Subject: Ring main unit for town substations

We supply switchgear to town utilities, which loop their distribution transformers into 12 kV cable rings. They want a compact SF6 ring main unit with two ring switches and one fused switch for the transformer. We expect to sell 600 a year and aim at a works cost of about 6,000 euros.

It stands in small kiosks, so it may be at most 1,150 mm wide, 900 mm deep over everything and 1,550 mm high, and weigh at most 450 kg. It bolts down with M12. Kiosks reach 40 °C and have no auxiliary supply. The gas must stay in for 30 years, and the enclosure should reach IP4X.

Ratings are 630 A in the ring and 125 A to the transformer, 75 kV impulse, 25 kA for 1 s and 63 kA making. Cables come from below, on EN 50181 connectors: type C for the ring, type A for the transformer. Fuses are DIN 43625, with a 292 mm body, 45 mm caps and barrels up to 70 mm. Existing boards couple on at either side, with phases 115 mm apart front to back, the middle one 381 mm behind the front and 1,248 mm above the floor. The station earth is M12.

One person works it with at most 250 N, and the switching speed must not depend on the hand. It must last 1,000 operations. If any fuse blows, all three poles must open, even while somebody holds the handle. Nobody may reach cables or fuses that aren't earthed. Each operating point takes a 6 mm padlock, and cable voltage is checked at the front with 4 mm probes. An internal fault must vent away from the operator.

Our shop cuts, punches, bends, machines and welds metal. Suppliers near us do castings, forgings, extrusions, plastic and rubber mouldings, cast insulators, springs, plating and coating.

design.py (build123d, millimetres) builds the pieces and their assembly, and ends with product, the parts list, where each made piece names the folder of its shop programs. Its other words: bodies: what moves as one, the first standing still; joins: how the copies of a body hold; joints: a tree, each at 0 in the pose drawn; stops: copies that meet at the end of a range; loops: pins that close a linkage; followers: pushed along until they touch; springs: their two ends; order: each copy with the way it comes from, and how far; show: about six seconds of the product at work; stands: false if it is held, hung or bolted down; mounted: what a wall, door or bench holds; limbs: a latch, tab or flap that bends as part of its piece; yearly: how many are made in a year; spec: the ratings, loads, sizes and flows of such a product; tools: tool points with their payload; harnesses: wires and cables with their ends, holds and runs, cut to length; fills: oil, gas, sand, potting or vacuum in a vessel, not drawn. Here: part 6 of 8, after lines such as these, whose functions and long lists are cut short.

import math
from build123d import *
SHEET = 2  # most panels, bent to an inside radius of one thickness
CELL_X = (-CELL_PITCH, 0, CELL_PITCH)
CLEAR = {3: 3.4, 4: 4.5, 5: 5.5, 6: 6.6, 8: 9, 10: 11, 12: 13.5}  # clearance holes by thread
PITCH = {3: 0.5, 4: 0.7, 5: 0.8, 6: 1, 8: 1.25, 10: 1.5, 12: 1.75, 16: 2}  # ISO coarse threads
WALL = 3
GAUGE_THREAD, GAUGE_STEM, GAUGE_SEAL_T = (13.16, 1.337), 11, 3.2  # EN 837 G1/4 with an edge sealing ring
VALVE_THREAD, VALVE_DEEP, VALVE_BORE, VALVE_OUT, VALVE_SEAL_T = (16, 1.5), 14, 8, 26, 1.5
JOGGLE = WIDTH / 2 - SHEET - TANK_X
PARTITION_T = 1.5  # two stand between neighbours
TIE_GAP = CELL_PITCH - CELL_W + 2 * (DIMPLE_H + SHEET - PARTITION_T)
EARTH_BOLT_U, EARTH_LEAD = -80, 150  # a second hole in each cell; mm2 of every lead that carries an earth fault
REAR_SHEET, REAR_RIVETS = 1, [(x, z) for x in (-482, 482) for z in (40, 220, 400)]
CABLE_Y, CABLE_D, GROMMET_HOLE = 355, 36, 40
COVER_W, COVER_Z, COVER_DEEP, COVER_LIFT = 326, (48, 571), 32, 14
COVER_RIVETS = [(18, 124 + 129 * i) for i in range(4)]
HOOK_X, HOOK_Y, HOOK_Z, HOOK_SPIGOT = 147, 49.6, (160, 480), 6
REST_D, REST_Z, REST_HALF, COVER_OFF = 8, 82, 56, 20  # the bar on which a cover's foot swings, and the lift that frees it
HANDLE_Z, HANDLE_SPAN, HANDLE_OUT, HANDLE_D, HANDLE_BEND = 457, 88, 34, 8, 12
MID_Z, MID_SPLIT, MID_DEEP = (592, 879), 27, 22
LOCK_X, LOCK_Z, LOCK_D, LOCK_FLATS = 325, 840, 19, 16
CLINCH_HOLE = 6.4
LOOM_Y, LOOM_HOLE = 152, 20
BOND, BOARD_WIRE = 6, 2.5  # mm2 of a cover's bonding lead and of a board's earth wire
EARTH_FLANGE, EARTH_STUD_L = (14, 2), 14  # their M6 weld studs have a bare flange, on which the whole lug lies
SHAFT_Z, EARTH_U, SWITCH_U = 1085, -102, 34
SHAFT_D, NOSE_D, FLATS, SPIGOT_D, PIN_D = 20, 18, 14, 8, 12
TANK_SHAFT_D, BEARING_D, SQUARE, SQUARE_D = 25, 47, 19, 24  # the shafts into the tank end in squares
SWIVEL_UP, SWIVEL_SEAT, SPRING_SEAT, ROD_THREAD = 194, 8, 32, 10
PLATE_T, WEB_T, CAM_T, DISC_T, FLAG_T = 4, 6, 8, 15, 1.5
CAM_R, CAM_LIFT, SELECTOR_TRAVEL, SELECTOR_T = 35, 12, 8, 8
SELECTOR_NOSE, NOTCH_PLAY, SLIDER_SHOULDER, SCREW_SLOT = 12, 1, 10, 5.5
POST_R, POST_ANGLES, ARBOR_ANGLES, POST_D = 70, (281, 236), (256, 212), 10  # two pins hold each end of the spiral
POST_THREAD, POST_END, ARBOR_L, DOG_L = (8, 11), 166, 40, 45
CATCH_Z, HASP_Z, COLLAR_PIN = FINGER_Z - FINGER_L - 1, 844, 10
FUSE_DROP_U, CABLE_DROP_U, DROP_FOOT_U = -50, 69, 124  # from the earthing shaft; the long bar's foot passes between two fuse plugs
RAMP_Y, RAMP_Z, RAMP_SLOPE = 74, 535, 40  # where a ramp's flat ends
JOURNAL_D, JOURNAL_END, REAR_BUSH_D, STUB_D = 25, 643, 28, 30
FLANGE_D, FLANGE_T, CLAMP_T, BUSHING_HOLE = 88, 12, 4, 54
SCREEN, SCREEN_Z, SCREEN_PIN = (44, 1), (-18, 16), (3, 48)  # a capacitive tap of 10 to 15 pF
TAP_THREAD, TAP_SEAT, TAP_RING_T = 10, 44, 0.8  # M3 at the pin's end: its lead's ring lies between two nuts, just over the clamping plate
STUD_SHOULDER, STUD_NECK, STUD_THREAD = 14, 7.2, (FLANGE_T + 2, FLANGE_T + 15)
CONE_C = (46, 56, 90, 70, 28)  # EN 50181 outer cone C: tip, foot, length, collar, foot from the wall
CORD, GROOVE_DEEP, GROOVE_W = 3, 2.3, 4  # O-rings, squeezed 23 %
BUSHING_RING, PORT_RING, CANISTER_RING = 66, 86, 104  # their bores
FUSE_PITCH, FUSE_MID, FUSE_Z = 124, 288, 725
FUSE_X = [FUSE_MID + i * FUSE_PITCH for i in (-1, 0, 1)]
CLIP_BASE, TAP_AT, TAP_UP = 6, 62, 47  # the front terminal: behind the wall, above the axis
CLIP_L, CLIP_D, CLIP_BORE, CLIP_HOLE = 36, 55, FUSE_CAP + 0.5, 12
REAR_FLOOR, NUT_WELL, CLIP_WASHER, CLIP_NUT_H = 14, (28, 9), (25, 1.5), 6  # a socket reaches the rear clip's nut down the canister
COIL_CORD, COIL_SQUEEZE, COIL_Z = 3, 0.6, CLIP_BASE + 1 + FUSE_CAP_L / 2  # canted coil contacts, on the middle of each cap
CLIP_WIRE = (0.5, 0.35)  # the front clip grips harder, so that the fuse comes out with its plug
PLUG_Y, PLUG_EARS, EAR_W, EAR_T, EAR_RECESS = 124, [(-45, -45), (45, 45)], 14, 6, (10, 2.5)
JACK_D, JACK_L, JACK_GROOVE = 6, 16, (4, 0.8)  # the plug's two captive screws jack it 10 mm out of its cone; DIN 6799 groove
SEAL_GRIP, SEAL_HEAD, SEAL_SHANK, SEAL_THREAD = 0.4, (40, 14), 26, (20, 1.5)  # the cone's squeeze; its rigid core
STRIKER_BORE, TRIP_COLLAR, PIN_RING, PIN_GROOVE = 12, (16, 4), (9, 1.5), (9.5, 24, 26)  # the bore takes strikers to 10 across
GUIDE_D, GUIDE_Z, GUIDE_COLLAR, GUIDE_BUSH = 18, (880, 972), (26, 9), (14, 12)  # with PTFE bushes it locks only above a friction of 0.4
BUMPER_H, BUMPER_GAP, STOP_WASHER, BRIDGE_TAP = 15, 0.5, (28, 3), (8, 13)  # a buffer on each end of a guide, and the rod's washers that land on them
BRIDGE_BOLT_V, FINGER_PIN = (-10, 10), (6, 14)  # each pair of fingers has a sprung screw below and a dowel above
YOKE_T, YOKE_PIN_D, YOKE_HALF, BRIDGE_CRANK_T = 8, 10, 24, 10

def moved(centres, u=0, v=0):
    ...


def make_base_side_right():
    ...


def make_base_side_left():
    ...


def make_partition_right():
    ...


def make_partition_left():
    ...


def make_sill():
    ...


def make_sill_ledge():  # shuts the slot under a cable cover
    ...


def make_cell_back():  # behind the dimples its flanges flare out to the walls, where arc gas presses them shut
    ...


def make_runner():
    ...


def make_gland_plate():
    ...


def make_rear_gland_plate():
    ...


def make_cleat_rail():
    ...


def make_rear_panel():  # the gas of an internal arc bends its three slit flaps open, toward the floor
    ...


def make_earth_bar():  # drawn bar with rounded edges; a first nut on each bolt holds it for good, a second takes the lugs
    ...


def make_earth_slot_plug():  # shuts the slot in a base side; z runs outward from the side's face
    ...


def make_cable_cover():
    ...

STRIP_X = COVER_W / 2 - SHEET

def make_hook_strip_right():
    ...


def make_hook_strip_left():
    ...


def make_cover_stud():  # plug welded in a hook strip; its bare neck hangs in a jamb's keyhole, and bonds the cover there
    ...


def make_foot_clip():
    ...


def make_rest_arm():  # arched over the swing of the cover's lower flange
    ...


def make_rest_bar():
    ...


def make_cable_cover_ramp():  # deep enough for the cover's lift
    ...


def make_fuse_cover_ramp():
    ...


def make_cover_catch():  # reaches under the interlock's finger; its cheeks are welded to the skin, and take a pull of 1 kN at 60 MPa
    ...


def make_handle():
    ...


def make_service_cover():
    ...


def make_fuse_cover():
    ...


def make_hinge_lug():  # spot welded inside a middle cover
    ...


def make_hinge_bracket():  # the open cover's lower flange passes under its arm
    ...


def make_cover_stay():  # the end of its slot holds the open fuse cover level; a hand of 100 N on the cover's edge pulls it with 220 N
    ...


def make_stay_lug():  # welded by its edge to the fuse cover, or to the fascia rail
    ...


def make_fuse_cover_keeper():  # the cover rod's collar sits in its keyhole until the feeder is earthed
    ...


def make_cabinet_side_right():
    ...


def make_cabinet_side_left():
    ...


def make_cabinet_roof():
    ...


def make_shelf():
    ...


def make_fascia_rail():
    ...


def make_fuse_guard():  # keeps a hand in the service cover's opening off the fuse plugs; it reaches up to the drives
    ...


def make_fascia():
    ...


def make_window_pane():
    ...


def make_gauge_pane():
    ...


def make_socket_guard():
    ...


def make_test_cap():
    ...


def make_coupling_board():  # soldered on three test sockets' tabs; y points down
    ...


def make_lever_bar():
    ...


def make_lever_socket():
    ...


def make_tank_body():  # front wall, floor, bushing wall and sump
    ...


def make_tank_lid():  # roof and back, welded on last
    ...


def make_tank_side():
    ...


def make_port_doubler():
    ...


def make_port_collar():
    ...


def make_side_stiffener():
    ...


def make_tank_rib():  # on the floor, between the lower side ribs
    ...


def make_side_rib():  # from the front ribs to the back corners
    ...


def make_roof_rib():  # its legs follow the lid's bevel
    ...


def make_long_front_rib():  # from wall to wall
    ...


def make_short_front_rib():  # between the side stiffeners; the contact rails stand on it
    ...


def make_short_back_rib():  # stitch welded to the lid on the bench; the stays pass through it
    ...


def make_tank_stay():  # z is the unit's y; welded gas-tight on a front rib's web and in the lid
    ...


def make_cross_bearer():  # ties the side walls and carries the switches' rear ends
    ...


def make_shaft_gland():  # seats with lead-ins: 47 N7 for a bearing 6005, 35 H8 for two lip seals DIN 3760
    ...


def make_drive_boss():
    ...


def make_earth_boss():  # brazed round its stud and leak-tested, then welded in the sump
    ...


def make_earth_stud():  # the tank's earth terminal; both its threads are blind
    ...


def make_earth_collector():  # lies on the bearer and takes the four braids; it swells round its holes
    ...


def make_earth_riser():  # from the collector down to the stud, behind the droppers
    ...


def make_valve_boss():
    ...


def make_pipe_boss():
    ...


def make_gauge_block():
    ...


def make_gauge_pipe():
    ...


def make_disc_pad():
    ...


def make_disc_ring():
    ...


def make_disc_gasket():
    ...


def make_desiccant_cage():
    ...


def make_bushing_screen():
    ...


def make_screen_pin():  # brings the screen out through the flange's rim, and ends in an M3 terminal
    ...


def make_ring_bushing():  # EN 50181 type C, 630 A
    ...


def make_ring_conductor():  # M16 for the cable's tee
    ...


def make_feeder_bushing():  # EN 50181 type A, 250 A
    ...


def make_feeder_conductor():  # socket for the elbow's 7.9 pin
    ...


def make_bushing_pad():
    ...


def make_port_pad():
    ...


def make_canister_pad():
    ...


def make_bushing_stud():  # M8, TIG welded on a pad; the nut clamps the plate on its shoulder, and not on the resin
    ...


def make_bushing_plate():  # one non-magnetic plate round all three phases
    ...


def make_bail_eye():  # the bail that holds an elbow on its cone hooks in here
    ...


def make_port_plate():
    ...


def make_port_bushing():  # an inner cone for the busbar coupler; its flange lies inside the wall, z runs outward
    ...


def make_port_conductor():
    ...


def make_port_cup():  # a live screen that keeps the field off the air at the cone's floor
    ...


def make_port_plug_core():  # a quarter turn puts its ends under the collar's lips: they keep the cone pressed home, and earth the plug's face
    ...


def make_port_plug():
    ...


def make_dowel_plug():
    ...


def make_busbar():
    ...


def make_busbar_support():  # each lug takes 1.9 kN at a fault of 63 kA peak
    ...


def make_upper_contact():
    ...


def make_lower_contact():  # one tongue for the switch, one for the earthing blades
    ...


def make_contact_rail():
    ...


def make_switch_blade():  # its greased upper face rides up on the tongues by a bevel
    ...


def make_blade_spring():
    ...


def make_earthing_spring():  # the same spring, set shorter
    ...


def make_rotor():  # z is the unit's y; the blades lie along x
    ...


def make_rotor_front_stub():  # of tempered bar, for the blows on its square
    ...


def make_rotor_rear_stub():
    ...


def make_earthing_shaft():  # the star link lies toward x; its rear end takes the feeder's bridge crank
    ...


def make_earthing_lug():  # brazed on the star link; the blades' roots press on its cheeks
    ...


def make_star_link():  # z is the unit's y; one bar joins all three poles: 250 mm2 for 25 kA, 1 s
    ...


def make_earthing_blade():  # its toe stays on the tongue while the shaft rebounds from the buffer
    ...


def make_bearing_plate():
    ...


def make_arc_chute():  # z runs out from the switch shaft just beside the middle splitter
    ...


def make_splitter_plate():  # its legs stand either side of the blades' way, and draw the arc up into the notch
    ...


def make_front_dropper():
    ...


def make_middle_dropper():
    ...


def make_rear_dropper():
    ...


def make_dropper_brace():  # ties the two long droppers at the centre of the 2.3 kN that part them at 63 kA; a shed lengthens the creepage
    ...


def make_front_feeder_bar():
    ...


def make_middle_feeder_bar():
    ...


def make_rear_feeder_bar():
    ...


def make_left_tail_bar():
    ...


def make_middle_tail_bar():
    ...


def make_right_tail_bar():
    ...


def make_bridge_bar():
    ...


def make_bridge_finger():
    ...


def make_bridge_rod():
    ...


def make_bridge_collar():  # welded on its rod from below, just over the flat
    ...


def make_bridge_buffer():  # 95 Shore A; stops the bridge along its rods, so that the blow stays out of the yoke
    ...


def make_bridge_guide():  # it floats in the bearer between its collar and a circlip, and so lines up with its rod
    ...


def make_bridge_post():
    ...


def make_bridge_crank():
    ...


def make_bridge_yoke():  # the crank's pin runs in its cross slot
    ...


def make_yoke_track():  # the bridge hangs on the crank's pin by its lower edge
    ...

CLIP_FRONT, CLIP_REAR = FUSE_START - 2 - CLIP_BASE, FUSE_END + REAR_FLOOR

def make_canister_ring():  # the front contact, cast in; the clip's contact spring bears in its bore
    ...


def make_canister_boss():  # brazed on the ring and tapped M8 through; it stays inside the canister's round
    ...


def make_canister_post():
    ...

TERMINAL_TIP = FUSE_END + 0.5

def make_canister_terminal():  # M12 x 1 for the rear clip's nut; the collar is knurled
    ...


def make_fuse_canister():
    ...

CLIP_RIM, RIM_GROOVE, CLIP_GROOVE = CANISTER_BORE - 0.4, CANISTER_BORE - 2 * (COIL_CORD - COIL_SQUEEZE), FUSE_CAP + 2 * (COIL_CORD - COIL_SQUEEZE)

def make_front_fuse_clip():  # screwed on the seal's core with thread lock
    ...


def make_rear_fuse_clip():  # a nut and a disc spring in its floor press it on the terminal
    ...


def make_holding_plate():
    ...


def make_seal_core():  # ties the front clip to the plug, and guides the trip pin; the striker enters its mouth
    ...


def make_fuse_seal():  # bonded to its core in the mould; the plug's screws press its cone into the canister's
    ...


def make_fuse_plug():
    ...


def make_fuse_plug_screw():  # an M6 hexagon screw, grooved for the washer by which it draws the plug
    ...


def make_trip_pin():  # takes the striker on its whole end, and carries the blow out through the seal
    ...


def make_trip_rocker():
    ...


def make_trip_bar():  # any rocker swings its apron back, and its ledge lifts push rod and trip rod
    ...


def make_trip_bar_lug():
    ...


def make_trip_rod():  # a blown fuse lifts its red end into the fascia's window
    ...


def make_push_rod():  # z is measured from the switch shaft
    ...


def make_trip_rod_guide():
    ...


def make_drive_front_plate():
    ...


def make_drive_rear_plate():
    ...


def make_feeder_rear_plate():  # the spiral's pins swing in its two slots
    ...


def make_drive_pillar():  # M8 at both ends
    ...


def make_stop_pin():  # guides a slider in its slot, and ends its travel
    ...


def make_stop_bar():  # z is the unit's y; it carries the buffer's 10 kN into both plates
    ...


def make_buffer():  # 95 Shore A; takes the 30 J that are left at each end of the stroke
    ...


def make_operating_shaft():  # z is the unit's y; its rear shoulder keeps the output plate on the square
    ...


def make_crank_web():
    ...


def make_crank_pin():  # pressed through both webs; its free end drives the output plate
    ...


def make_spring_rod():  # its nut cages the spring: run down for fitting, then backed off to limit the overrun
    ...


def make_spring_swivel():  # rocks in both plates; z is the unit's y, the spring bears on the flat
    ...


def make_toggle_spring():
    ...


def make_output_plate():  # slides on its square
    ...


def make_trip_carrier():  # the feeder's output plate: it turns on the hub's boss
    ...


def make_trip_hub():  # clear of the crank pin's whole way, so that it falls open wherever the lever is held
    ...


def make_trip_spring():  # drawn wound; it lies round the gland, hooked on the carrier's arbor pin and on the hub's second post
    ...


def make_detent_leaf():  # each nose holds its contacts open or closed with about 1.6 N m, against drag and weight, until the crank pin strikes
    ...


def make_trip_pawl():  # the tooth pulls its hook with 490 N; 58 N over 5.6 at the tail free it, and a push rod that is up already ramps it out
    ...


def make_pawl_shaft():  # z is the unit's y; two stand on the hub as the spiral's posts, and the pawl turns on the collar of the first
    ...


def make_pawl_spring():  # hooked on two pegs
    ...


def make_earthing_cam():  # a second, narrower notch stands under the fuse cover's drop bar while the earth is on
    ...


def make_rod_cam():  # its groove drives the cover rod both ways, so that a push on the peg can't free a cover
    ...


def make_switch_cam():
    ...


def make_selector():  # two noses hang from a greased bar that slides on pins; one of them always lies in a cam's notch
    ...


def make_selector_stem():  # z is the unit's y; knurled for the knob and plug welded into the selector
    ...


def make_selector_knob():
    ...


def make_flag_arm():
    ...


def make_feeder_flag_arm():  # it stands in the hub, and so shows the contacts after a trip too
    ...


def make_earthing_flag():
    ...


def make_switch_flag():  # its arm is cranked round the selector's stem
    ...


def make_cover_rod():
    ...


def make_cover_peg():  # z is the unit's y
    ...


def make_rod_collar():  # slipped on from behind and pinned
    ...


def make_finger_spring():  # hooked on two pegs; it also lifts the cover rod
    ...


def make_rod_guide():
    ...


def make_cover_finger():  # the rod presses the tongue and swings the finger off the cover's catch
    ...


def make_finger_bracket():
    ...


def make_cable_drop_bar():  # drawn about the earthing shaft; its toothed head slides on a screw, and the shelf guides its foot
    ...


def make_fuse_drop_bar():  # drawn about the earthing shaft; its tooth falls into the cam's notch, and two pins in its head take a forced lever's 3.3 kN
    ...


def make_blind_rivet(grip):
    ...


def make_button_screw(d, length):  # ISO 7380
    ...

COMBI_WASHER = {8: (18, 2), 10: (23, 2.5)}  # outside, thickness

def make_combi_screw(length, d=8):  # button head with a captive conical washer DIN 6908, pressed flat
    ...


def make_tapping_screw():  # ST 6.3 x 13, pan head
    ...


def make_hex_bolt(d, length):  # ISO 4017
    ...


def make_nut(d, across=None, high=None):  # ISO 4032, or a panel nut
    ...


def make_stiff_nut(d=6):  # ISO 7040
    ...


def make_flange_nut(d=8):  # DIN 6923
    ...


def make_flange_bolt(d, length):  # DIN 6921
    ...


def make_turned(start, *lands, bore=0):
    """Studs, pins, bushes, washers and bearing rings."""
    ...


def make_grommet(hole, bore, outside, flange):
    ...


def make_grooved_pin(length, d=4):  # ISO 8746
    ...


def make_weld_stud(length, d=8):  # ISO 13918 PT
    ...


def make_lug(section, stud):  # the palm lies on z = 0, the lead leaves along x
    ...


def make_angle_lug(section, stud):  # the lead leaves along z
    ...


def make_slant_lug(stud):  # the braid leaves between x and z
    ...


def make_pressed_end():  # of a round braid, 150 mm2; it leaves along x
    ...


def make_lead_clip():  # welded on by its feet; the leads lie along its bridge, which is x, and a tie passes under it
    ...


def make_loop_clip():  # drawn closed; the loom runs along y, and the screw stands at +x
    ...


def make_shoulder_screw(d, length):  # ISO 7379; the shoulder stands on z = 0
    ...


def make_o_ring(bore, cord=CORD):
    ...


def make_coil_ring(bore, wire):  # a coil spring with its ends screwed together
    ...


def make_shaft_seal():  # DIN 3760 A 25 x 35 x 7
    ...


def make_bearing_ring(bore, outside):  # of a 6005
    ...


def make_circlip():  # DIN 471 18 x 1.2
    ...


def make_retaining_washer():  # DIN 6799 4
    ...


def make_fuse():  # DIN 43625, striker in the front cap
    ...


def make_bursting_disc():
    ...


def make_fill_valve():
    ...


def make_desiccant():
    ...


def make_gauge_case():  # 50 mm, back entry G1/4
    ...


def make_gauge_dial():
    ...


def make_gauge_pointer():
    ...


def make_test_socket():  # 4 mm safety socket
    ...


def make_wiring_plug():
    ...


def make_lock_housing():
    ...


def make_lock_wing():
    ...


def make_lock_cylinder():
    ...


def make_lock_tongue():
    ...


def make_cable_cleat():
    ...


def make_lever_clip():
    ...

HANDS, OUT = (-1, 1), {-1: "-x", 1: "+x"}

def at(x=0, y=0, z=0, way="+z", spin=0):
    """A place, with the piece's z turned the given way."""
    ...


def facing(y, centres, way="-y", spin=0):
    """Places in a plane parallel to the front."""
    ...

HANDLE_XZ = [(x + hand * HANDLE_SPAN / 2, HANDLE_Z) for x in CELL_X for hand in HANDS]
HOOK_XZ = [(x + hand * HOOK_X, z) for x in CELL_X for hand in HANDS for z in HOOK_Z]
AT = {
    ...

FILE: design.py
    "Hook strip right": [at(x + STRIP_X) for x in CELL_X],
    "Hook strip left": [at(x - STRIP_X) for x in CELL_X],
    "Cover rivet": [at(x + hand * COVER_W / 2, y, z, OUT[hand]) for x in CELL_X for hand in HANDS for y, z in COVER_RIVETS],
    "Cover stud": facing(HOOK_Y, HOOK_XZ, "+y"),
    "Foot clip": [at(x, 0, REST_Z) for x in CELL_X],
    "Cover catch": [at(x + EARTH_U, SHEET, CATCH_Z) for x in CELL_X],
    "Cable cover ramp": [at(x + EARTH_U + DROP_FOOT_U, 0, RAMP_Z) for x in CELL_X],
    "Handle": [at(x, 0, HANDLE_Z) for x in CELL_X],
    "Handle screw": facing(SHEET, HANDLE_XZ, "+y"),
}


def placed(name, piece):
    return [place * piece for place in AT[name]]


if __name__ == "__main__":
    short_rivet, long_rivet = make_blind_rivet(2 * SHEET), make_blind_rivet(SHEET + WALL)
    flange_nut, pivot_screw, slider_screw = make_flange_nut(), make_shoulder_screw(5, 6), make_shoulder_screw(5, SLIDER_SHOULDER)
    clinch_nut, shoulder_stud = make_turned(-0.9, (CLINCH_HOLE, 0), (8.7, 2), bore=5), make_bushing_stud()
    assembly = Compound(children=[
        *placed("Base side right", make_base_side_right()),  # Base side right
        *placed("Base side left", make_base_side_left()),  # Base side left
        *placed("Partition right", make_partition_right()),  # Partition right
        *placed("Partition left", make_partition_left()),  # Partition left
        *placed("Partition rivet", make_blind_rivet(SHEET + PARTITION_T)),  # Partition rivet
        *placed("Sill", make_sill()),  # Sill
        *placed("Sill ledge", make_sill_ledge()),  # Sill ledge
        *placed("Sill rivet", short_rivet),  # Sill rivet
        *placed("Rest arm", make_rest_arm()),  # Rest arm
        *placed("Rest bar", make_rest_bar()),  # Rest bar
        *placed("Cell back", make_cell_back()),  # Cell back
        *placed("Cell back rivet", short_rivet),  # Cell back rivet
        *placed("Base side rivet", short_rivet),  # Base side rivet
        *placed("Cell spacer", make_turned(0, (12, TIE_GAP), bore=5.2)),  # Cell spacer
        *placed("Front tie rivet", make_blind_rivet(TIE_GAP + 2 * PARTITION_T)),  # Front tie rivet
        *placed("Back tie rivet", make_blind_rivet(TIE_GAP + 2 * (PARTITION_T + SHEET))),  # Back tie rivet
        *placed("Runner", make_runner()),  # Runner
        *placed("Runner rivet", short_rivet),  # Runner rivet
        *placed("Gland plate", make_gland_plate()),  # Gland plate
        *placed("Rear gland plate", make_rear_gland_plate()),  # Rear gland plate
        *placed("Gland plate screw", make_tapping_screw()),  # Gland plate screw
        *placed("Cable grommet", make_grommet(GROMMET_HOLE, 32, 48, 2.2)),  # Cable grommet
        *placed("Cleat rail", make_cleat_rail()),  # Cleat rail
        *placed("Cleat rail rivet", short_rivet),  # Cleat rail rivet
        *placed("Cable cleat", make_cable_cleat()),  # Cable cleat
        *placed("Cleat bolt", make_hex_bolt(6, 60)),  # Cleat bolt
        *placed("Cleat nut", make_nut(6)),  # Cleat nut
        *placed("Rear panel", make_rear_panel()),  # Rear panel
        *placed("Rear panel rivet", make_blind_rivet(SHEET + REAR_SHEET)),  # Rear panel rivet
        *placed("Earth bar", make_earth_bar()),  # Earth bar
        *placed("Earth bolt", make_flange_bolt(12, 55)),  # Earth bolt
        *placed("Tank lead bolt", make_flange_bolt(12, 30)),  # Tank lead bolt
        *placed("Earth nut", make_nut(12)),  # Earth nut
        *placed("Earth terminal nut", make_flange_nut(12)),  # Earth terminal nut
        *placed("Earth slot plug", make_earth_slot_plug()),  # Earth slot plug
        *placed("Tank body", make_tank_body()),  # Tank body
        *placed("Tank lid", make_tank_lid()),  # Tank lid
        *placed("Tank side", make_tank_side()),  # Tank side
        *placed("Port doubler", make_port_doubler()),  # Port doubler
        *placed("Port collar", make_port_collar()),  # Port collar
        *placed("Side stiffener", make_side_stiffener()),  # Side stiffener
        *placed("Tank rib", make_tank_rib()),  # Tank rib
        *placed("Side rib", make_side_rib()),  # Side rib
        *placed("Roof rib", make_roof_rib()),  # Roof rib
        *placed("Long front rib", make_long_front_rib()),  # Long front rib
        *placed("Short front rib", make_short_front_rib()),  # Short front rib
        *placed("Short back rib", make_short_back_rib()),  # Short back rib
        *placed("Tank stay", make_tank_stay()),  # Tank stay
        *placed("Cross bearer", make_cross_bearer()),  # Cross bearer
        *placed("Shaft gland", make_shaft_gland()),  # Shaft gland
        *placed("Drive boss", make_drive_boss()),  # Drive boss
        *placed("Earth boss", make_earth_boss()),  # Earth boss
        *placed("Earth stud", make_earth_stud()),  # Earth stud
        *placed("Earth collector", make_earth_collector()),  # Earth collector
        *placed("Earth riser", make_earth_riser()),  # Earth riser
        *placed("Earth riser screw", make_combi_screw(20, 10)),  # Earth riser screw
        *placed("Tank earth lug", make_lug(EARTH_LEAD, 12)),  # Tank earth lug
        *placed("Tank earth bolt", make_hex_bolt(12, 20)),  # Tank earth bolt
        *placed("Tank rivet", long_rivet),  # Tank rivet
        *placed("Step rivet", make_blind_rivet(SHEET + JOGGLE + WALL)),  # Step rivet
        *placed("Step spacer", make_turned(0, (12, JOGGLE), bore=5.2)),  # Step spacer
        *placed("Valve boss", make_valve_boss()),  # Valve boss
        *placed("Valve seal", make_turned(0, (22, VALVE_SEAL_T), bore=16.2)),  # Valve seal
        *placed("Fill valve", make_fill_valve()),  # Fill valve
        *placed("Pipe boss", make_pipe_boss()),  # Pipe boss
        *placed("Gauge block", make_gauge_block()),  # Gauge block
        *placed("Gauge pipe", make_gauge_pipe()),  # Gauge pipe
        *placed("Gauge seal", make_turned(0, (11, GAUGE_SEAL_T), bore=5.5)),  # Gauge seal
        *placed("Gauge case", make_gauge_case()),  # Gauge case
        *placed("Gauge dial", make_gauge_dial()),  # Gauge dial
        *placed("Gauge pointer", make_gauge_pointer()),  # Gauge pointer
        *placed("Gauge window", make_turned(33.5, (44, 35.5))),  # Gauge window
        *placed("Disc pad", make_disc_pad()),  # Disc pad
        *placed("Disc gasket", make_disc_gasket()),  # Disc gasket
        *placed("Bursting disc", make_bursting_disc()),  # Bursting disc
        *placed("Disc ring", make_disc_ring()),  # Disc ring
        *placed("Disc stud", make_weld_stud(16)),  # Disc stud
        *placed("Disc nut", flange_nut),  # Disc nut
        *placed("Desiccant", make_desiccant()),  # Desiccant
        *placed("Desiccant cage", make_desiccant_cage()),  # Desiccant cage
        *placed("Cage stud", make_weld_stud(16)),  # Cage stud
        *placed("Cage nut", flange_nut),  # Cage nut
        *placed("Ring bushing", make_ring_bushing()),  # Ring bushing
        *placed("Ring conductor", make_ring_conductor()),  # Ring conductor
        *placed("Feeder bushing", make_feeder_bushing()),  # Feeder bushing
        *placed("Feeder conductor", make_feeder_conductor()),  # Feeder conductor
        *placed("Bushing screen", make_bushing_screen()),  # Bushing screen
        *placed("Screen pin", make_screen_pin()),  # Screen pin
        *placed("Screen pin nut", make_nut(3)),  # Screen pin nut
        *placed("Bushing O-ring", make_o_ring(BUSHING_RING)),  # Bushing O-ring
        *placed("Bushing pad", make_bushing_pad()),  # Bushing pad
        *placed("Bushing plate", make_bushing_plate()),  # Bushing plate
        *placed("Bail eye", make_bail_eye()),  # Bail eye
        *placed("Bushing stud", shoulder_stud),  # Bushing stud
        *placed("Bushing nut", flange_nut),  # Bushing nut
        *placed("Port bushing", make_port_bushing()),  # Port bushing
        *placed("Port conductor", make_port_conductor()),  # Port conductor
        *placed("Port cup", make_port_cup()),  # Port cup
        *placed("Port O-ring", make_o_ring(PORT_RING)),  # Port O-ring
        *placed("Port pad", make_port_pad()),  # Port pad
        *placed("Port plate", make_port_plate()),  # Port plate
        *placed("Port stud", shoulder_stud),  # Port stud
        *placed("Port nut", flange_nut),  # Port nut
        *placed("Port plug", make_port_plug()),  # Port plug
        *placed("Port plug core", make_port_plug_core()),  # Port plug core
        *placed("Dowel plug", make_dowel_plug()),  # Dowel plug
        *placed("Busbar", make_busbar()),  # Busbar
        *placed("Busbar end screw", make_combi_screw(20)),  # Busbar end screw
        *placed("Busbar support", make_busbar_support()),  # Busbar support
        *placed("Support stud", make_weld_stud(30)),  # Support stud
        *placed("Stay stud", make_weld_stud(45)),  # Stay stud
        *placed("Support nut", flange_nut),  # Support nut
        *placed("Support screw", make_combi_screw(30)),  # Support screw
        *placed("Upper contact", make_upper_contact()),  # Upper contact
        *placed("Upper contact screw", make_combi_screw(20)),  # Upper contact screw
        *placed("Arc chute", make_arc_chute()),  # Arc chute
        *placed("Splitter plate", make_splitter_plate()),  # Splitter plate
        *placed("Chute screw", make_button_screw(5, 12)),  # Chute screw
        *placed("Lower contact", make_lower_contact()),  # Lower contact
        *placed("Lower contact screw", make_combi_screw(25)),  # Lower contact screw
        *placed("Contact rail", make_contact_rail()),  # Contact rail
        *placed("Rail stud", make_weld_stud(30)),  # Rail stud
        *placed("Rail nut", flange_nut),  # Rail nut
        *placed("Rotor", make_rotor()),  # Rotor
        *placed("Rotor front stub", make_rotor_front_stub()),  # Rotor front stub
        *placed("Rotor rear stub", make_rotor_rear_stub()),  # Rotor rear stub
        *placed("Switch blade", make_switch_blade()),  # Switch blade
        *placed("Blade screw", make_button_screw(6, 45)),  # Blade screw
        *placed("Blade spring", make_blade_spring()),  # Blade spring
        *placed("Blade nut", make_stiff_nut()),  # Blade nut

        *placed("Earthing shaft", make_earthing_shaft()),  # Earthing shaft
        *placed("Earthing lug", make_earthing_lug()),  # Earthing lug
        *placed("Earthing blade", make_earthing_blade()),  # Earthing blade
        *placed("Earthing screw", make_button_screw(6, 40)),  # Earthing screw
        *placed("Earthing spring", make_earthing_spring()),  # Earthing spring
        *placed("Earthing nut", make_stiff_nut()),  # Earthing nut
        *placed("Star link", make_star_link()),  # Star link
        *placed("Star screw", make_combi_screw(25)),  # Star screw
        *placed("Star lug", make_pressed_end()),  # Star lug
        *placed("Star lug screw", make_combi_screw(40, 10)),  # Star lug screw
        *placed("Braid lug", make_slant_lug(10)),  # Braid lug
        *placed("Braid screw", make_combi_screw(30, 10)),  # Braid screw
        *placed("Braid nut", make_flange_nut(10)),  # Braid nut
        *placed("Bearing outer ring", make_bearing_ring(32.2, BEARING_D)),  # Bearing outer ring
        *placed("Bearing inner ring", make_bearing_ring(TANK_SHAFT_D, 32)),  # Bearing inner ring
        *placed("Shaft seal", make_shaft_seal()),  # Shaft seal
        *placed("Bearing plate", make_bearing_plate()),  # Bearing plate
        *placed("Rear bush", make_turned(-10, (REAR_BUSH_D, 0), (35, 1.5), bore=JOURNAL_D)),  # Rear bush
        *placed("Bearer stud", make_weld_stud(16)),  # Bearer stud
        *placed("Bearer nut", flange_nut),  # Bearer nut
        *placed("Front dropper", make_front_dropper()),  # Front dropper
        *placed("Middle dropper", make_middle_dropper()),  # Middle dropper
        *placed("Rear dropper", make_rear_dropper()),  # Rear dropper
        *placed("Dropper top screw", make_combi_screw(20)),  # Dropper top screw
        *placed("Dropper foot screw", make_combi_screw(25)),  # Dropper foot screw
        *placed("Dropper brace", make_dropper_brace()),  # Dropper brace
        *placed("Brace screw", make_combi_screw(30)),  # Brace screw
        *placed("Front feeder bar", make_front_feeder_bar()),  # Front feeder bar
        *placed("Middle feeder bar", make_middle_feeder_bar()),  # Middle feeder bar
        *placed("Rear feeder bar", make_rear_feeder_bar()),  # Rear feeder bar
        *placed("Feeder bar screw", make_combi_screw(16)),  # Feeder bar screw
        *placed("Left tail bar", make_left_tail_bar()),  # Left tail bar
        *placed("Middle tail bar", make_middle_tail_bar()),  # Middle tail bar
        *placed("Right tail bar", make_right_tail_bar()),  # Right tail bar
        *placed("Tail bar screw", make_combi_screw(20)),  # Tail bar screw
        *placed("Bridge bar", make_bridge_bar()),  # Bridge bar
        *placed("Bridge finger", make_bridge_finger()),  # Bridge finger
        *placed("Bridge pin", make_turned(0, FINGER_PIN)),  # Bridge pin
        *placed("Bridge screw", make_button_screw(6, 35)),  # Bridge screw
        *placed("Bridge spring", make_earthing_spring()),  # Bridge spring
        *placed("Bridge nut", make_stiff_nut()),  # Bridge nut
        *placed("Bridge lug", make_angle_lug(EARTH_LEAD, 10)),  # Bridge lug
        *placed("Bridge lug screw", make_combi_screw(25, 10)),  # Bridge lug screw
        *placed("Bridge lug nut", make_flange_nut(10)),  # Bridge lug nut
        *placed("Bridge rod", make_bridge_rod()),  # Bridge rod
        *placed("Bridge guide", make_bridge_guide()),  # Bridge guide
        *placed("Guide bush", make_turned(0, GUIDE_BUSH, bore=PIN_D)),  # Guide bush
        *placed("Guide circlip", make_circlip()),  # Guide circlip
        *placed("Bridge buffer", make_bridge_buffer()),  # Bridge buffer
        *placed("Bridge collar", make_bridge_collar()),  # Bridge collar
        *placed("Bridge washer", make_turned(0, STOP_WASHER, bore=CLEAR[8])),  # Bridge washer
        *placed("Bridge washer screw", make_combi_screw(16)),  # Bridge washer screw
        *placed("Bridge rod screw", make_button_screw(5, 12)),  # Bridge rod screw
        *placed("Bridge post", make_bridge_post()),  # Bridge post
        *placed("Bridge post screw", make_button_screw(6, 16)),  # Bridge post screw
        *placed("Bridge crank", make_bridge_crank()),  # Bridge crank
        *placed("Bridge yoke", make_bridge_yoke()),  # Bridge yoke
        *placed("Yoke screw", make_button_screw(6, 20)),  # Yoke screw
        *placed("Yoke track", make_yoke_track()),  # Yoke track
        *placed("Track screw", make_button_screw(5, 12)),  # Track screw
        *placed("Yoke pin", make_shoulder_screw(YOKE_PIN_D, 16)),  # Yoke pin
        *placed("Fuse canister", make_fuse_canister()),  # Fuse canister
        *placed("Canister ring", make_canister_ring()),  # Canister ring
        *placed("Canister boss", make_canister_boss()),  # Canister boss
        *placed("Canister terminal", make_canister_terminal()),  # Canister terminal
        *placed("Canister O-ring", make_o_ring(CANISTER_RING)),  # Canister O-ring
        *placed("Canister pad", make_canister_pad()),  # Canister pad
        *placed("Canister post", make_canister_post()),  # Canister post
        *placed("Canister post screw", make_combi_screw(40)),  # Canister post screw
        *placed("Holding plate", make_holding_plate()),  # Holding plate
        *placed("Holding stud", shoulder_stud),  # Holding stud
        *placed("Holding nut", flange_nut),  # Holding nut
        *placed("Fuse", make_fuse()),  # Fuse
        *placed("Front fuse clip", make_front_fuse_clip()),  # Front fuse clip
        *placed("Rear fuse clip", make_rear_fuse_clip()),  # Rear fuse clip
        *placed("Rear clip washer", make_turned(0, CLIP_WASHER, bore=12.2)),  # Rear clip washer
        *placed("Rear clip nut", make_nut(CLIP_HOLE, high=CLIP_NUT_H)),  # Rear clip nut
        *placed("Front clip spring", make_coil_ring(CLIP_GROOVE - 2 * COIL_CORD, CLIP_WIRE[0])),  # Front clip spring
        *placed("Rear clip spring", make_coil_ring(CLIP_GROOVE - 2 * COIL_CORD, CLIP_WIRE[1])),  # Rear clip spring
        *placed("Contact spring", make_coil_ring(RIM_GROOVE, 0.4)),  # Contact spring
        *placed("Fuse seal", make_fuse_seal()),  # Fuse seal
        *placed("Seal core", make_seal_core()),  # Seal core
        *placed("Seal core screw", make_button_screw(5, 12)),  # Seal core screw
        *placed("Fuse plug", make_fuse_plug()),  # Fuse plug
        *placed("Fuse plug screw", make_fuse_plug_screw()),  # Fuse plug screw
        *placed("Plug screw washer", make_retaining_washer()),  # Plug screw washer
        *placed("Trip pin", make_trip_pin()),  # Trip pin
        *placed("Trip pin O-ring", make_o_ring(*PIN_RING)),  # Trip pin O-ring
        *placed("Trip rocker", make_trip_rocker()),  # Trip rocker
        *placed("Rocker pin", make_grooved_pin(12)),  # Rocker pin
        *placed("Trip bar", make_trip_bar()),  # Trip bar
        *placed("Trip bar lug", make_trip_bar_lug()),  # Trip bar lug
        *placed("Trip bar screw", pivot_screw),  # Trip bar screw
        *placed("Trip rod", make_trip_rod()),  # Trip rod
        *placed("Push rod", make_push_rod()),  # Push rod
        *placed("Trip rod guide", make_trip_rod_guide()),  # Trip rod guide
        *placed("Trip hub", make_trip_hub()),  # Trip hub
        *placed("Trip carrier", make_trip_carrier()),  # Trip carrier
        *placed("Arbor pin", make_turned(0, (POST_D, ARBOR_L))),  # Arbor pin
        *placed("Carrier dog", make_turned(0, (POST_D, DOG_L))),  # Carrier dog
        *placed("Trip spring", make_trip_spring()),  # Trip spring
        *placed("Trip pawl", make_trip_pawl()),  # Trip pawl
        *placed("Pawl shaft", make_pawl_shaft()),  # Pawl shaft
        *placed("Pawl nut", flange_nut),  # Pawl nut
        *placed("Pawl peg", make_grooved_pin(25)),  # Pawl peg
        *placed("Pawl anchor", make_grooved_pin(16)),  # Pawl anchor
        *placed("Pawl spring", make_pawl_spring()),  # Pawl spring
        *placed("Drive rear plate", make_drive_rear_plate()),  # Drive rear plate
        *placed("Feeder rear plate", make_feeder_rear_plate()),  # Feeder rear plate
        *placed("Drive front plate", make_drive_front_plate()),  # Drive front plate
        *placed("Drive pillar", make_drive_pillar()),  # Drive pillar
        *placed("Drive screw", make_hex_bolt(8, 16)),  # Drive screw
        *placed("Loop clip", make_loop_clip()),  # Loop clip
        *placed("Loop clip screw", make_button_screw(4, 8)),  # Loop clip screw
        *placed("Stop pin", make_stop_pin()),  # Stop pin
        *placed("Stop bar", make_stop_bar()),  # Stop bar
        *placed("Buffer", make_buffer()),  # Buffer
        *placed("Front bush", make_turned(-10, (23, 0), (30, 1.5), bore=SHAFT_D)),  # Front bush
        *placed("Operating shaft", make_operating_shaft()),  # Operating shaft
        *placed("Crank web", make_crank_web()),  # Crank web
        *placed("Crank pin", make_crank_pin()),  # Crank pin
        *placed("Spring rod", make_spring_rod()),  # Spring rod
        *placed("Toggle spring", make_toggle_spring()),  # Toggle spring
        *placed("Spring swivel", make_spring_swivel()),  # Spring swivel
        *placed("Spring rod nut", make_stiff_nut(ROD_THREAD)),  # Spring rod nut
        *placed("Output plate", make_output_plate()),  # Output plate
        *placed("Detent leaf", make_detent_leaf()),  # Detent leaf
        *placed("Detent screw", make_button_screw(6, 8)),  # Detent screw
        *placed("Earthing cam", make_earthing_cam()),  # Earthing cam
        *placed("Switch cam", make_switch_cam()),  # Switch cam
        *placed("Rod cam", make_rod_cam()),  # Rod cam
        *placed("Cam circlip", make_circlip()),  # Cam circlip
        *placed("Selector", make_selector()),  # Selector
        *placed("Selector screw", slider_screw),  # Selector screw
        *placed("Selector wave washer", make_turned(0, (9, SLIDER_SHOULDER - SELECTOR_T), bore=5.3)),  # Selector wave washer
        *placed("Selector stem", make_selector_stem()),  # Selector stem
        *placed("Selector knob", make_selector_knob()),  # Selector knob
        *placed("Flag arm", make_flag_arm()),  # Flag arm
        *placed("Feeder flag arm", make_feeder_flag_arm()),  # Feeder flag arm
        *placed("Flag screw", make_button_screw(3, 6)),  # Flag screw
        *placed("Earthing flag", make_earthing_flag()),  # Earthing flag
        *placed("Switch flag", make_switch_flag()),  # Switch flag
        *placed("Cover rod", make_cover_rod()),  # Cover rod
        *placed("Follower pin", make_grooved_pin(16)),  # Follower pin
        *placed("Cover peg", make_cover_peg()),  # Cover peg
        *placed("Peg stud", make_turned(-20, (4, 0))),  # Peg stud
        *placed("Rod collar", make_rod_collar()),  # Rod collar
        *placed("Collar pin", make_turned(0, (3, 16))),  # Collar pin
        *placed("Rod guide", make_rod_guide()),  # Rod guide
        *placed("Rod guide screw", make_button_screw(4, 8)),  # Rod guide screw
        *placed("Cover finger", make_cover_finger()),  # Cover finger
        *placed("Finger bracket", make_finger_bracket()),  # Finger bracket
        *placed("Finger bracket rivet", short_rivet),  # Finger bracket rivet
        *placed("Finger spindle", pivot_screw),  # Finger spindle
        *placed("Finger spindle nut", make_nut(4)),  # Finger spindle nut
        *placed("Finger peg", make_grooved_pin(12)),  # Finger peg
        *placed("Finger anchor", make_grooved_pin(16)),  # Finger anchor
        *placed("Finger spring", make_finger_spring()),  # Finger spring
        *placed("Cable drop bar", make_cable_drop_bar()),  # Cable drop bar
        *placed("Fuse drop bar", make_fuse_drop_bar()),  # Fuse drop bar
        *placed("Drop bar screw", pivot_screw),  # Drop bar screw
        *placed("Fuse drop bar screw", slider_screw),  # Fuse drop bar screw
        *placed("Shelf", make_shelf()),  # Shelf
        *placed("Shelf rivet", short_rivet),  # Shelf rivet
        *placed("Shelf grommet", make_grommet(LOOM_HOLE, 12, 24, 2)),  # Shelf grommet
        *placed("Fuse guard", make_fuse_guard()),  # Fuse guard
        *placed("Lead clip", make_lead_clip()),  # Lead clip
        *placed("Cabinet side right", make_cabinet_side_right()),  # Cabinet side right
        *placed("Cabinet side left", make_cabinet_side_left()),  # Cabinet side left
        *placed("Cabinet rivet", long_rivet),  # Cabinet rivet
        *placed("Wiring plug", make_wiring_plug()),  # Wiring plug
        *placed("Cabinet roof", make_cabinet_roof()),  # Cabinet roof
        *placed("Roof rivet", short_rivet),  # Roof rivet
        *placed("Fascia rail", make_fascia_rail()),  # Fascia rail
        *placed("Fascia rail rivet", short_rivet),  # Fascia rail rivet
        *placed("Rail clinch nut", clinch_nut),  # Rail clinch nut
        *placed("Roof clinch nut", clinch_nut),  # Roof clinch nut
        *placed("Fascia", make_fascia()),  # Fascia
        *placed("Window pane", make_window_pane()),  # Window pane
        *placed("Gauge pane", make_gauge_pane()),  # Gauge pane
        *placed("Fascia screw", make_button_screw(5, 10)),  # Fascia screw
        *placed("Socket guard", make_socket_guard()),  # Socket guard
        *placed("Guard screw", make_button_screw(3, 6)),  # Guard screw
        *placed("Test socket", make_test_socket()),  # Test socket
        *placed("Test socket nut", make_nut(12, 14, 3)),  # Test socket nut
        *placed("Test cap", make_test_cap()),  # Test cap
        *placed("Coupling board", make_coupling_board()),  # Coupling board
        *placed("Lever bar", make_lever_bar()),  # Lever bar
        *placed("Lever socket", make_lever_socket()),  # Lever socket
        *placed("Lever clip", make_lever_clip()),  # Lever clip
        *placed("Lever clip rivet", short_rivet),  # Lever clip rivet
        *placed("Service cover", make_service_cover()),  # Service cover
        *placed("Service cover screw", make_button_screw(5, 30)),  # Service cover screw
        *placed("Service cover spacer", make_turned(0, (12, MID_DEEP - SHEET), bore=5.3)),  # Service cover spacer
        *placed("Fuse cover", make_fuse_cover()),  # Fuse cover
        *placed("Fuse cover keeper", make_fuse_cover_keeper()),  # Fuse cover keeper
        *placed("Fuse cover ramp", make_fuse_cover_ramp()),  # Fuse cover ramp
        *placed("Bonding stud", make_turned(0, EARTH_FLANGE, (6, EARTH_STUD_L))),  # Bonding stud
        *placed("Bonding lug", make_lug(BOND, 6)),  # Bonding lug
        *placed("Board earth lug", make_lug(BOARD_WIRE, 6)),  # Board earth lug
        *placed("Bonding nut", make_stiff_nut()),  # Bonding nut
        *placed("Hinge lug", make_hinge_lug()),  # Hinge lug
        *placed("Hinge bracket", make_hinge_bracket()),  # Hinge bracket
        *placed("Hinge screw", pivot_screw),  # Hinge screw
        *placed("Hinge rivet", short_rivet),  # Hinge rivet
        *placed("Cover stay", make_cover_stay()),  # Cover stay
        *placed("Stay lug", make_stay_lug()),  # Stay lug
        *placed("Stay screw", make_shoulder_screw(5, PLATE_T)),  # Stay screw
        *placed("Lock housing", make_lock_housing()),  # Lock housing
        *placed("Lock wing", make_lock_wing()),  # Lock wing
        *placed("Lock cylinder", make_lock_cylinder()),  # Lock cylinder
        *placed("Lock nut", make_nut(LOCK_D, 22, 3)),  # Lock nut
        *placed("Lock tongue", make_lock_tongue()),  # Lock tongue
        *placed("Lock screw", make_button_screw(5, 10)),  # Lock screw
        *placed("Cable cover", make_cable_cover()),  # Cable cover
        *placed("Hook strip right", make_hook_strip_right()),  # Hook strip right
        *placed("Hook strip left", make_hook_strip_left()),  # Hook strip left
        *placed("Cover rivet", short_rivet),  # Cover rivet
        *placed("Cover stud", make_cover_stud()),  # Cover stud
        *placed("Foot clip", make_foot_clip()),  # Foot clip
        *placed("Cover catch", make_cover_catch()),  # Cover catch
        *placed("Cable cover ramp", make_cable_cover_ramp()),  # Cable cover ramp
        *placed("Handle", make_handle()),  # Handle
        *placed("Handle screw", make_button_screw(4, 10)),  # Handle screw
    ])

# Materials and finishes
COVER, PANEL, FLAG = ("steel DC01", "#e9e7da paint"), ("steel DC01", "#dcdbcd paint"), ("aluminium 5052-H32", "dark grey paint")
TANK, WELDED, STAINLESS = (("stainless steel 304", f"{tint}stainless steel") for tint in ("#b3ab92 ", "#4a4028 ", ""))
GALVANISED, ZINCED, WELDABLE = ("galvanised steel DX51D", "zinc steel"), ("mild steel S235", "zinc steel"), ("structural steel S355", "zinc steel")
TURNED, TEMPERED, SPRING = ("free-cutting steel 11SMnPb30", "zinc steel"), ("alloy steel 42CrMo4", "blackened steel"), ("spring steel", "blackened steel")
TINNED, SILVERED, EPOXY, RUBBER = ("copper ETP", "tin"), ("copper ETP", "silver"), ("cast epoxy", "#8a3b24 plastic"), ("rubber EPDM", "black rubber")
PAINTED, ALUMINIUM, POLYURETHANE = ("mild steel S235", COVER[1]), (FLAG[0], "aluminium"), ("rubber PU", "#b5701f rubber")
SHAFTING, LAMINATE, GLAZING = ("stainless steel 420", "stainless steel"), ("G10 laminate", "green plastic"), ("acrylic", "clear")
LINED = "mild steel strip with sintered bronze and PTFE lining"
GAUGE_NAME, LOCK_NAME = "back-entry pressure gauge 50, 0 to 1.6 bar absolute, G1/4", "quarter-turn wing knob cam lock 19 x 24, keyed"


def made(stuff, **more):
    return {"material": stuff[0], "finish": stuff[1], **more}


def bought(name, material, finish, **more):
    return {"bought": name, "material": material, "finish": finish, **more}


def thread(male, d, pitch, start, end, place=(0, 0)):
    return {"male": male, "d": d, "pitch": pitch, "from": [*place, start], "to": [*place, end]}


def weld_stud(length, d=8):
    return bought(f"weld stud M{d} x {length}, ISO 13918 PT, stainless A2", "stainless steel 304", "stainless steel",
                  threads=[thread(True, d, PITCH[d], 2, length)])


def combi_screw(length, d=8):
    return bought(f"button head combi screw M{d} x {length}, 8.8, with captive conical spring washer, DIN 6900-5", "steel, class 8.8", "zinc steel",
                  threads=[thread(True, d, PITCH[d], 0, COMBI_WASHER[d][1] - length)])


def serrated_nut(d, grams):
    return bought(f"serrated flange nut M{d}, class 8, zinc plated, DIN 6923", "steel, class 8", "zinc steel", grams=grams,
                  threads=[thread(False, d, PITCH[d], 0, d)])


def serrated_bolt(d, length):
    return bought(f"serrated flange bolt M{d} x {length}, 8.8, zinc plated, DIN 6921", "steel, class 8.8", "zinc steel",
                  threads=[thread(True, d, PITCH[d], 0, -length)])


def cable_lug(section, stud, form="straight"):
    return bought(f"bare ring terminal {section} mm2, M{stud}, {form}", "copper, tinned", "tin")


def shoulder_screw(d, length, m, pitch, reach):
    return bought(f"shoulder screw {d} x {length}, M{m}, ISO 7379, 12.9", "alloy steel 12.9", "blackened steel",
                  threads=[thread(True, m, pitch, 0, -reach)])


def blind_rivet(length):
    return bought(f"blind rivet ISO 15979, 4.8 x {length}, steel, dome head", "mild steel", "zinc steel", set=True)


def grooved_pin(length, d=4):
    return bought(f"grooved pin {d} x {length}, round head, steel, ISO 8746", "mild steel", "zinc steel")


def hard_dowel(length):
    return bought(f"hardened dowel pin {POST_D} m6 x {length}, ISO 8734", "bearing steel 100Cr6", "steel")


def canted_coil(wire, seat, grams):
    return bought(f"canted coil contact spring, coil {COIL_CORD}, wire {wire}, for a {seat}", "beryllium copper", "silver", grams=grams, flexible=True)


FLANGE_NUT = serrated_nut(8, 7.9)
CIRCLIP = bought("shaft circlip DIN 471 18 x 1.2, groove 17 x 1.3", "spring steel", "blackened spring steel", grams=1.1, flexible=True)
SHOULDER_STUD = made(STAINLESS, folder="bushing_stud", threads=[thread(True, 8, PITCH[8], *STUD_THREAD)])
PIVOT_SCREW, SLIDER_SCREW = (shoulder_screw(5, length, 4, 0.7, 8) for length in (6, SLIDER_SHOULDER))

PIECES = {
    "Base side right": made(PANEL),
    "Base side left": made(PANEL),
    "Partition right": made(COVER),
    "Partition left": made(COVER),
    "Partition rivet": blind_rivet(8),
    "Sill": made(COVER),
    "Sill ledge": made(COVER),
    "Sill rivet": blind_rivet(8),
    "Rest arm": made(PAINTED),
    "Rest bar": made(PAINTED),
    "Cell back": made(GALVANISED),
    "Cell back rivet": blind_rivet(8),
    "Base side rivet": blind_rivet(8),
    "Cell spacer": bought("steel spacer sleeve 12 x 5.2 x 14", "mild steel", "zinc steel"),
    "Front tie rivet": blind_rivet(25),
    "Back tie rivet": blind_rivet(30),
    "Runner": made(GALVANISED),
    "Runner rivet": blind_rivet(8),
    "Gland plate": made(ALUMINIUM),
    "Rear gland plate": made(ALUMINIUM),
    "Gland plate screw": {"bought": "TAPPING 6.3x13"},
    "Cable grommet": bought("rubber grommet for a 40 mm hole, 40 x 32, 2 mm panel", "rubber", "black rubber", flexible=True),
    "Cleat rail": made(GALVANISED),
    "Cleat rail rivet": blind_rivet(8),
    "Cable cleat": bought("cable cleat for a single core, 26 to 38 mm", "PA6-GF30", "black plastic", grams=110),
    "Cleat bolt": {"bought": "ISO4017 M6x60"},
    "Cleat nut": {"bought": "ISO4032 M6"},
    "Rear panel": made(GALVANISED),
    "Rear panel rivet": blind_rivet(8),
    "Earth bar": made(TINNED),
    "Earth bolt": serrated_bolt(12, 55),
    "Tank lead bolt": serrated_bolt(12, 30),
    "Earth nut": {"bought": "ISO4032 M12", "material": "brass", "finish": "brass"},
    "Earth terminal nut": serrated_nut(12, 21),
    "Earth slot plug": made(RUBBER),
    "Tank body": made(TANK),
    "Tank lid": made(TANK),
    "Tank side": made(TANK),
    "Port doubler": made(TANK),
    "Port collar": made(STAINLESS),
    "Side stiffener": made(WELDED),
    "Tank rib": made(STAINLESS),
    "Side rib": made(STAINLESS),
    "Roof rib": made(STAINLESS),
    "Long front rib": made(STAINLESS),
    "Short front rib": made(STAINLESS),
    "Short back rib": made(STAINLESS),
    "Tank stay": made(STAINLESS),
    "Cross bearer": made(STAINLESS),
    "Shaft gland": made(STAINLESS),
    "Drive boss": made(STAINLESS, threads=[thread(False, 8, 1.25, 0, 16)]),
    "Earth boss": made(STAINLESS),
    "Earth stud": made(SILVERED),
    "Earth collector": made(TINNED),
    "Earth riser": made(TINNED),
    "Earth riser screw": combi_screw(20, 10),
    "Tank earth lug": cable_lug(EARTH_LEAD, 12),
    "Tank earth bolt": {"bought": "ISO4017 M12x20"},
    "Tank rivet": blind_rivet(10),
    "Step rivet": blind_rivet(16),
    "Step spacer": bought("steel spacer sleeve 12 x 5.2 x 4", "mild steel", "zinc steel"),
    "Valve boss": made(STAINLESS),
    "Valve seal": bought("copper sealing ring DIN 7603 A, 16 x 22 x 1.5", "copper", "copper"),
    "Fill valve": bought("self-sealing SF6 filling valve DN8, M16 x 1.5, with cap", "brass", "brass", grams=140, threads=[thread(True, *VALVE_THREAD, 0, -12)]),
    "Pipe boss": made(STAINLESS),
    "Gauge block": made(STAINLESS),
    "Gauge pipe": made(STAINLESS),
    "Gauge seal": bought("copper edge sealing ring for a G1/4 gauge, 11 x 5.5 x 3.2", "copper", "copper"),
    "Gauge case": bought(GAUGE_NAME, "mild steel", "black paint", grams=91, threads=[thread(True, *GAUGE_THREAD, 0, -GAUGE_STEM)]),
    "Gauge dial": bought(GAUGE_NAME, "aluminium", "light grey paint", grams=2.4),
    "Gauge pointer": bought(GAUGE_NAME, "aluminium", "#6a2a24 paint", grams=0.2),
    "Gauge window": bought(GAUGE_NAME, "PC", "clear", grams=3.6),
    "Disc pad": made(STAINLESS),
    "Disc gasket": made(RUBBER),
    "Bursting disc": bought("bursting disc DN80, 2 bar", "stainless steel 316", "stainless steel", grams=38),
    "Disc ring": made(STAINLESS),
    "Disc stud": weld_stud(16),
    "Disc nut": FLANGE_NUT,
    "Desiccant": bought("molecular sieve desiccant bag, 100 g", "fabric", "white plastic", grams=100),
    "Desiccant cage": made(STAINLESS),
    "Cage stud": weld_stud(16),
    "Cage nut": FLANGE_NUT,
    "Ring bushing": made(EPOXY),
    "Ring conductor": made(SILVERED, threads=[thread(False, 16, 2, -CONE_C[4] - CONE_C[2], 29 - CONE_C[4] - CONE_C[2])]),
    "Feeder bushing": made(EPOXY),
    "Feeder conductor": made(SILVERED),
    "Bushing screen": made(("brass C260", "brass")),
    "Screen pin": made(("brass C260", "brass"), threads=[thread(True, 3, PITCH[3], SCREEN_PIN[1], SCREEN_PIN[1] - TAP_THREAD)]),
    "Screen pin nut": {"bought": "ISO4032 M3", "material": "brass", "finish": "brass"},
    "Bushing O-ring": {"bought": f"ORING {BUSHING_RING}x{CORD}", "material": "rubber EPDM"},
    "Bushing pad": made(STAINLESS),
    "Bushing plate": made(STAINLESS),
    "Bail eye": made(STAINLESS),
    "Bushing stud": SHOULDER_STUD,
    "Bushing nut": FLANGE_NUT,
    "Port bushing": made(EPOXY),
    "Port conductor": made(SILVERED),
    "Port cup": made(("brass C260", "brass")),
    "Port O-ring": {"bought": f"ORING {PORT_RING}x{CORD}", "material": "rubber EPDM"},
    "Port pad": made(STAINLESS),
    "Port plate": made(STAINLESS),
    "Port stud": SHOULDER_STUD,
    "Port nut": FLANGE_NUT,
    "Port plug": made(RUBBER),
    "Port plug core": made(STAINLESS),
    "Dowel plug": made(RUBBER),
    "Busbar": made(SILVERED),
    "Busbar end screw": combi_screw(20),
    "Busbar support": made(EPOXY),
    "Support stud": weld_stud(30),
    "Stay stud": weld_stud(45),
    "Support nut": FLANGE_NUT,
    "Support screw": combi_screw(30),
    "Upper contact": made(SILVERED),
    "Upper contact screw": combi_screw(20),
    "Arc chute": made(("BMC", "light grey plastic")),
    "Splitter plate": made(("steel DC01", "nickel")),
    "Chute screw": {"bought": "ISO7380 M5x12"},
    "Lower contact": made(SILVERED),
    "Lower contact screw": combi_screw(25),
    "Contact rail": made(EPOXY),
    "Rail stud": weld_stud(30),
    "Rail nut": FLANGE_NUT,
    "Rotor": made(EPOXY),
    "Rotor front stub": made(SHAFTING),
    "Rotor rear stub": made(STAINLESS),
    "Switch blade": made(SILVERED),
    "Blade screw": {"bought": "ISO7380 M6x45"},
    "Blade spring": made(SPRING),
    "Blade nut": {"bought": "ISO7040 M6"},
    "Earthing shaft": made(SHAFTING),
    "Earthing lug": made(SILVERED),
    "Earthing blade": made(SILVERED),
    "Earthing screw": {"bought": "ISO7380 M6x40"},
    "Earthing spring": made(SPRING),
    "Earthing nut": {"bought": "ISO7040 M6"},
    "Star link": made(SILVERED),
    "Star screw": combi_screw(25),
    "Star lug": cable_lug(EARTH_LEAD, 10, "short, pressed on its braid"),
    "Star lug screw": combi_screw(40, 10),
    "Braid lug": cable_lug(EARTH_LEAD, 10, "angled 45 degrees"),
    "Braid screw": combi_screw(30, 10),
    "Braid nut": serrated_nut(10, 12),
    "Bearing outer ring": {"bought": "BEARING 6005"},
    "Bearing inner ring": {"bought": "BEARING 6005"},
    "Shaft seal": bought("rotary shaft seal 25 x 35 x 7, type A, nbr", "rubber", "black rubber", grams=10),
    "Bearing plate": made(STAINLESS),
    "Rear bush": bought("flanged composite bush 25 x 28 x 11.5, flange 35", LINED, "tin-plated steel", grams=15),
    "Bearer stud": weld_stud(16),
    "Bearer nut": FLANGE_NUT,
    "Front dropper": made(SILVERED),
    "Middle dropper": made(SILVERED),
    "Rear dropper": made(SILVERED),
    "Dropper top screw": combi_screw(20),
    "Dropper foot screw": combi_screw(25),
    "Dropper brace": made(EPOXY),
    "Brace screw": combi_screw(30),
    "Front feeder bar": made(SILVERED),
    "Middle feeder bar": made(SILVERED),
    "Rear feeder bar": made(SILVERED),
    "Feeder bar screw": combi_screw(16),
    "Left tail bar": made(SILVERED),
    "Middle tail bar": made(SILVERED),
    "Right tail bar": made(SILVERED),
    "Tail bar screw": combi_screw(20),
    "Bridge bar": made(SILVERED),
    "Bridge finger": made(SILVERED),
    "Bridge pin": {"bought": "ISO2338 6x14"},
    "Bridge screw": {"bought": "ISO7380 M6x35"},
    "Bridge spring": made(SPRING, folder="earthing_spring"),
    "Bridge nut": {"bought": "ISO7040 M6"},
    "Bridge lug": cable_lug(EARTH_LEAD, 10, "angled"),
    "Bridge lug screw": combi_screw(25, 10),
    "Bridge lug nut": serrated_nut(10, 12),
    "Bridge rod": made(STAINLESS),
    "Bridge guide": made(STAINLESS),
    "Guide bush": bought("wrapped composite bush 12 x 14 x 12", LINED, "tin-plated steel", grams=3.5),
    "Guide circlip": CIRCLIP,
    "Bridge washer": bought("extra large washer ISO 7094, 9 x 28 x 3", "mild steel", "zinc steel"),
    "Bridge washer screw": combi_screw(16),
    "Bridge rod screw": {"bought": "ISO7380 M5x12"},
    "Bridge post": made(("brass C360", "brass")),
    "Bridge post screw": {"bought": "ISO7380 M6x16"},
    "Bridge crank": made(SHAFTING),
    "Bridge yoke": made(LAMINATE),
    "Yoke screw": {"bought": "ISO7380 M6x20"},
    "Yoke track": made(STAINLESS),
    "Track screw": {"bought": "ISO7380 M5x12"},
    "Yoke pin": shoulder_screw(YOKE_PIN_D, 16, 8, 1.25, 13),
    "Fuse canister": made(EPOXY),
    "Canister ring": made(SILVERED),
    "Canister boss": made(SILVERED),
    "Canister terminal": made(SILVERED, threads=[thread(True, CLIP_HOLE, 1, TERMINAL_TIP, CLIP_REAR)]),
    "Canister O-ring": {"bought": f"ORING {CANISTER_RING}x{CORD}", "material": "rubber EPDM"},
    "Canister pad": made(STAINLESS),
    "Canister post": made(SILVERED),
    "Canister post screw": combi_screw(40),
    "Holding plate": made(STAINLESS, threads=[thread(False, JACK_D, PITCH[JACK_D], 0, CLAMP_T, p) for x in FUSE_X for p in moved(PLUG_EARS, x - FUSE_MID)]),
    "Holding stud": SHOULDER_STUD,
    "Holding nut": FLANGE_NUT,
    "Fuse": bought("HV fuse link DIN 43625, 12 kV 125 A, 292 x 67 mm, with 80 N striker", "porcelain", "white plastic", grams=2300),
    "Front fuse clip": made(SILVERED, threads=[thread(False, *SEAL_THREAD, 0, CLIP_BASE)]),
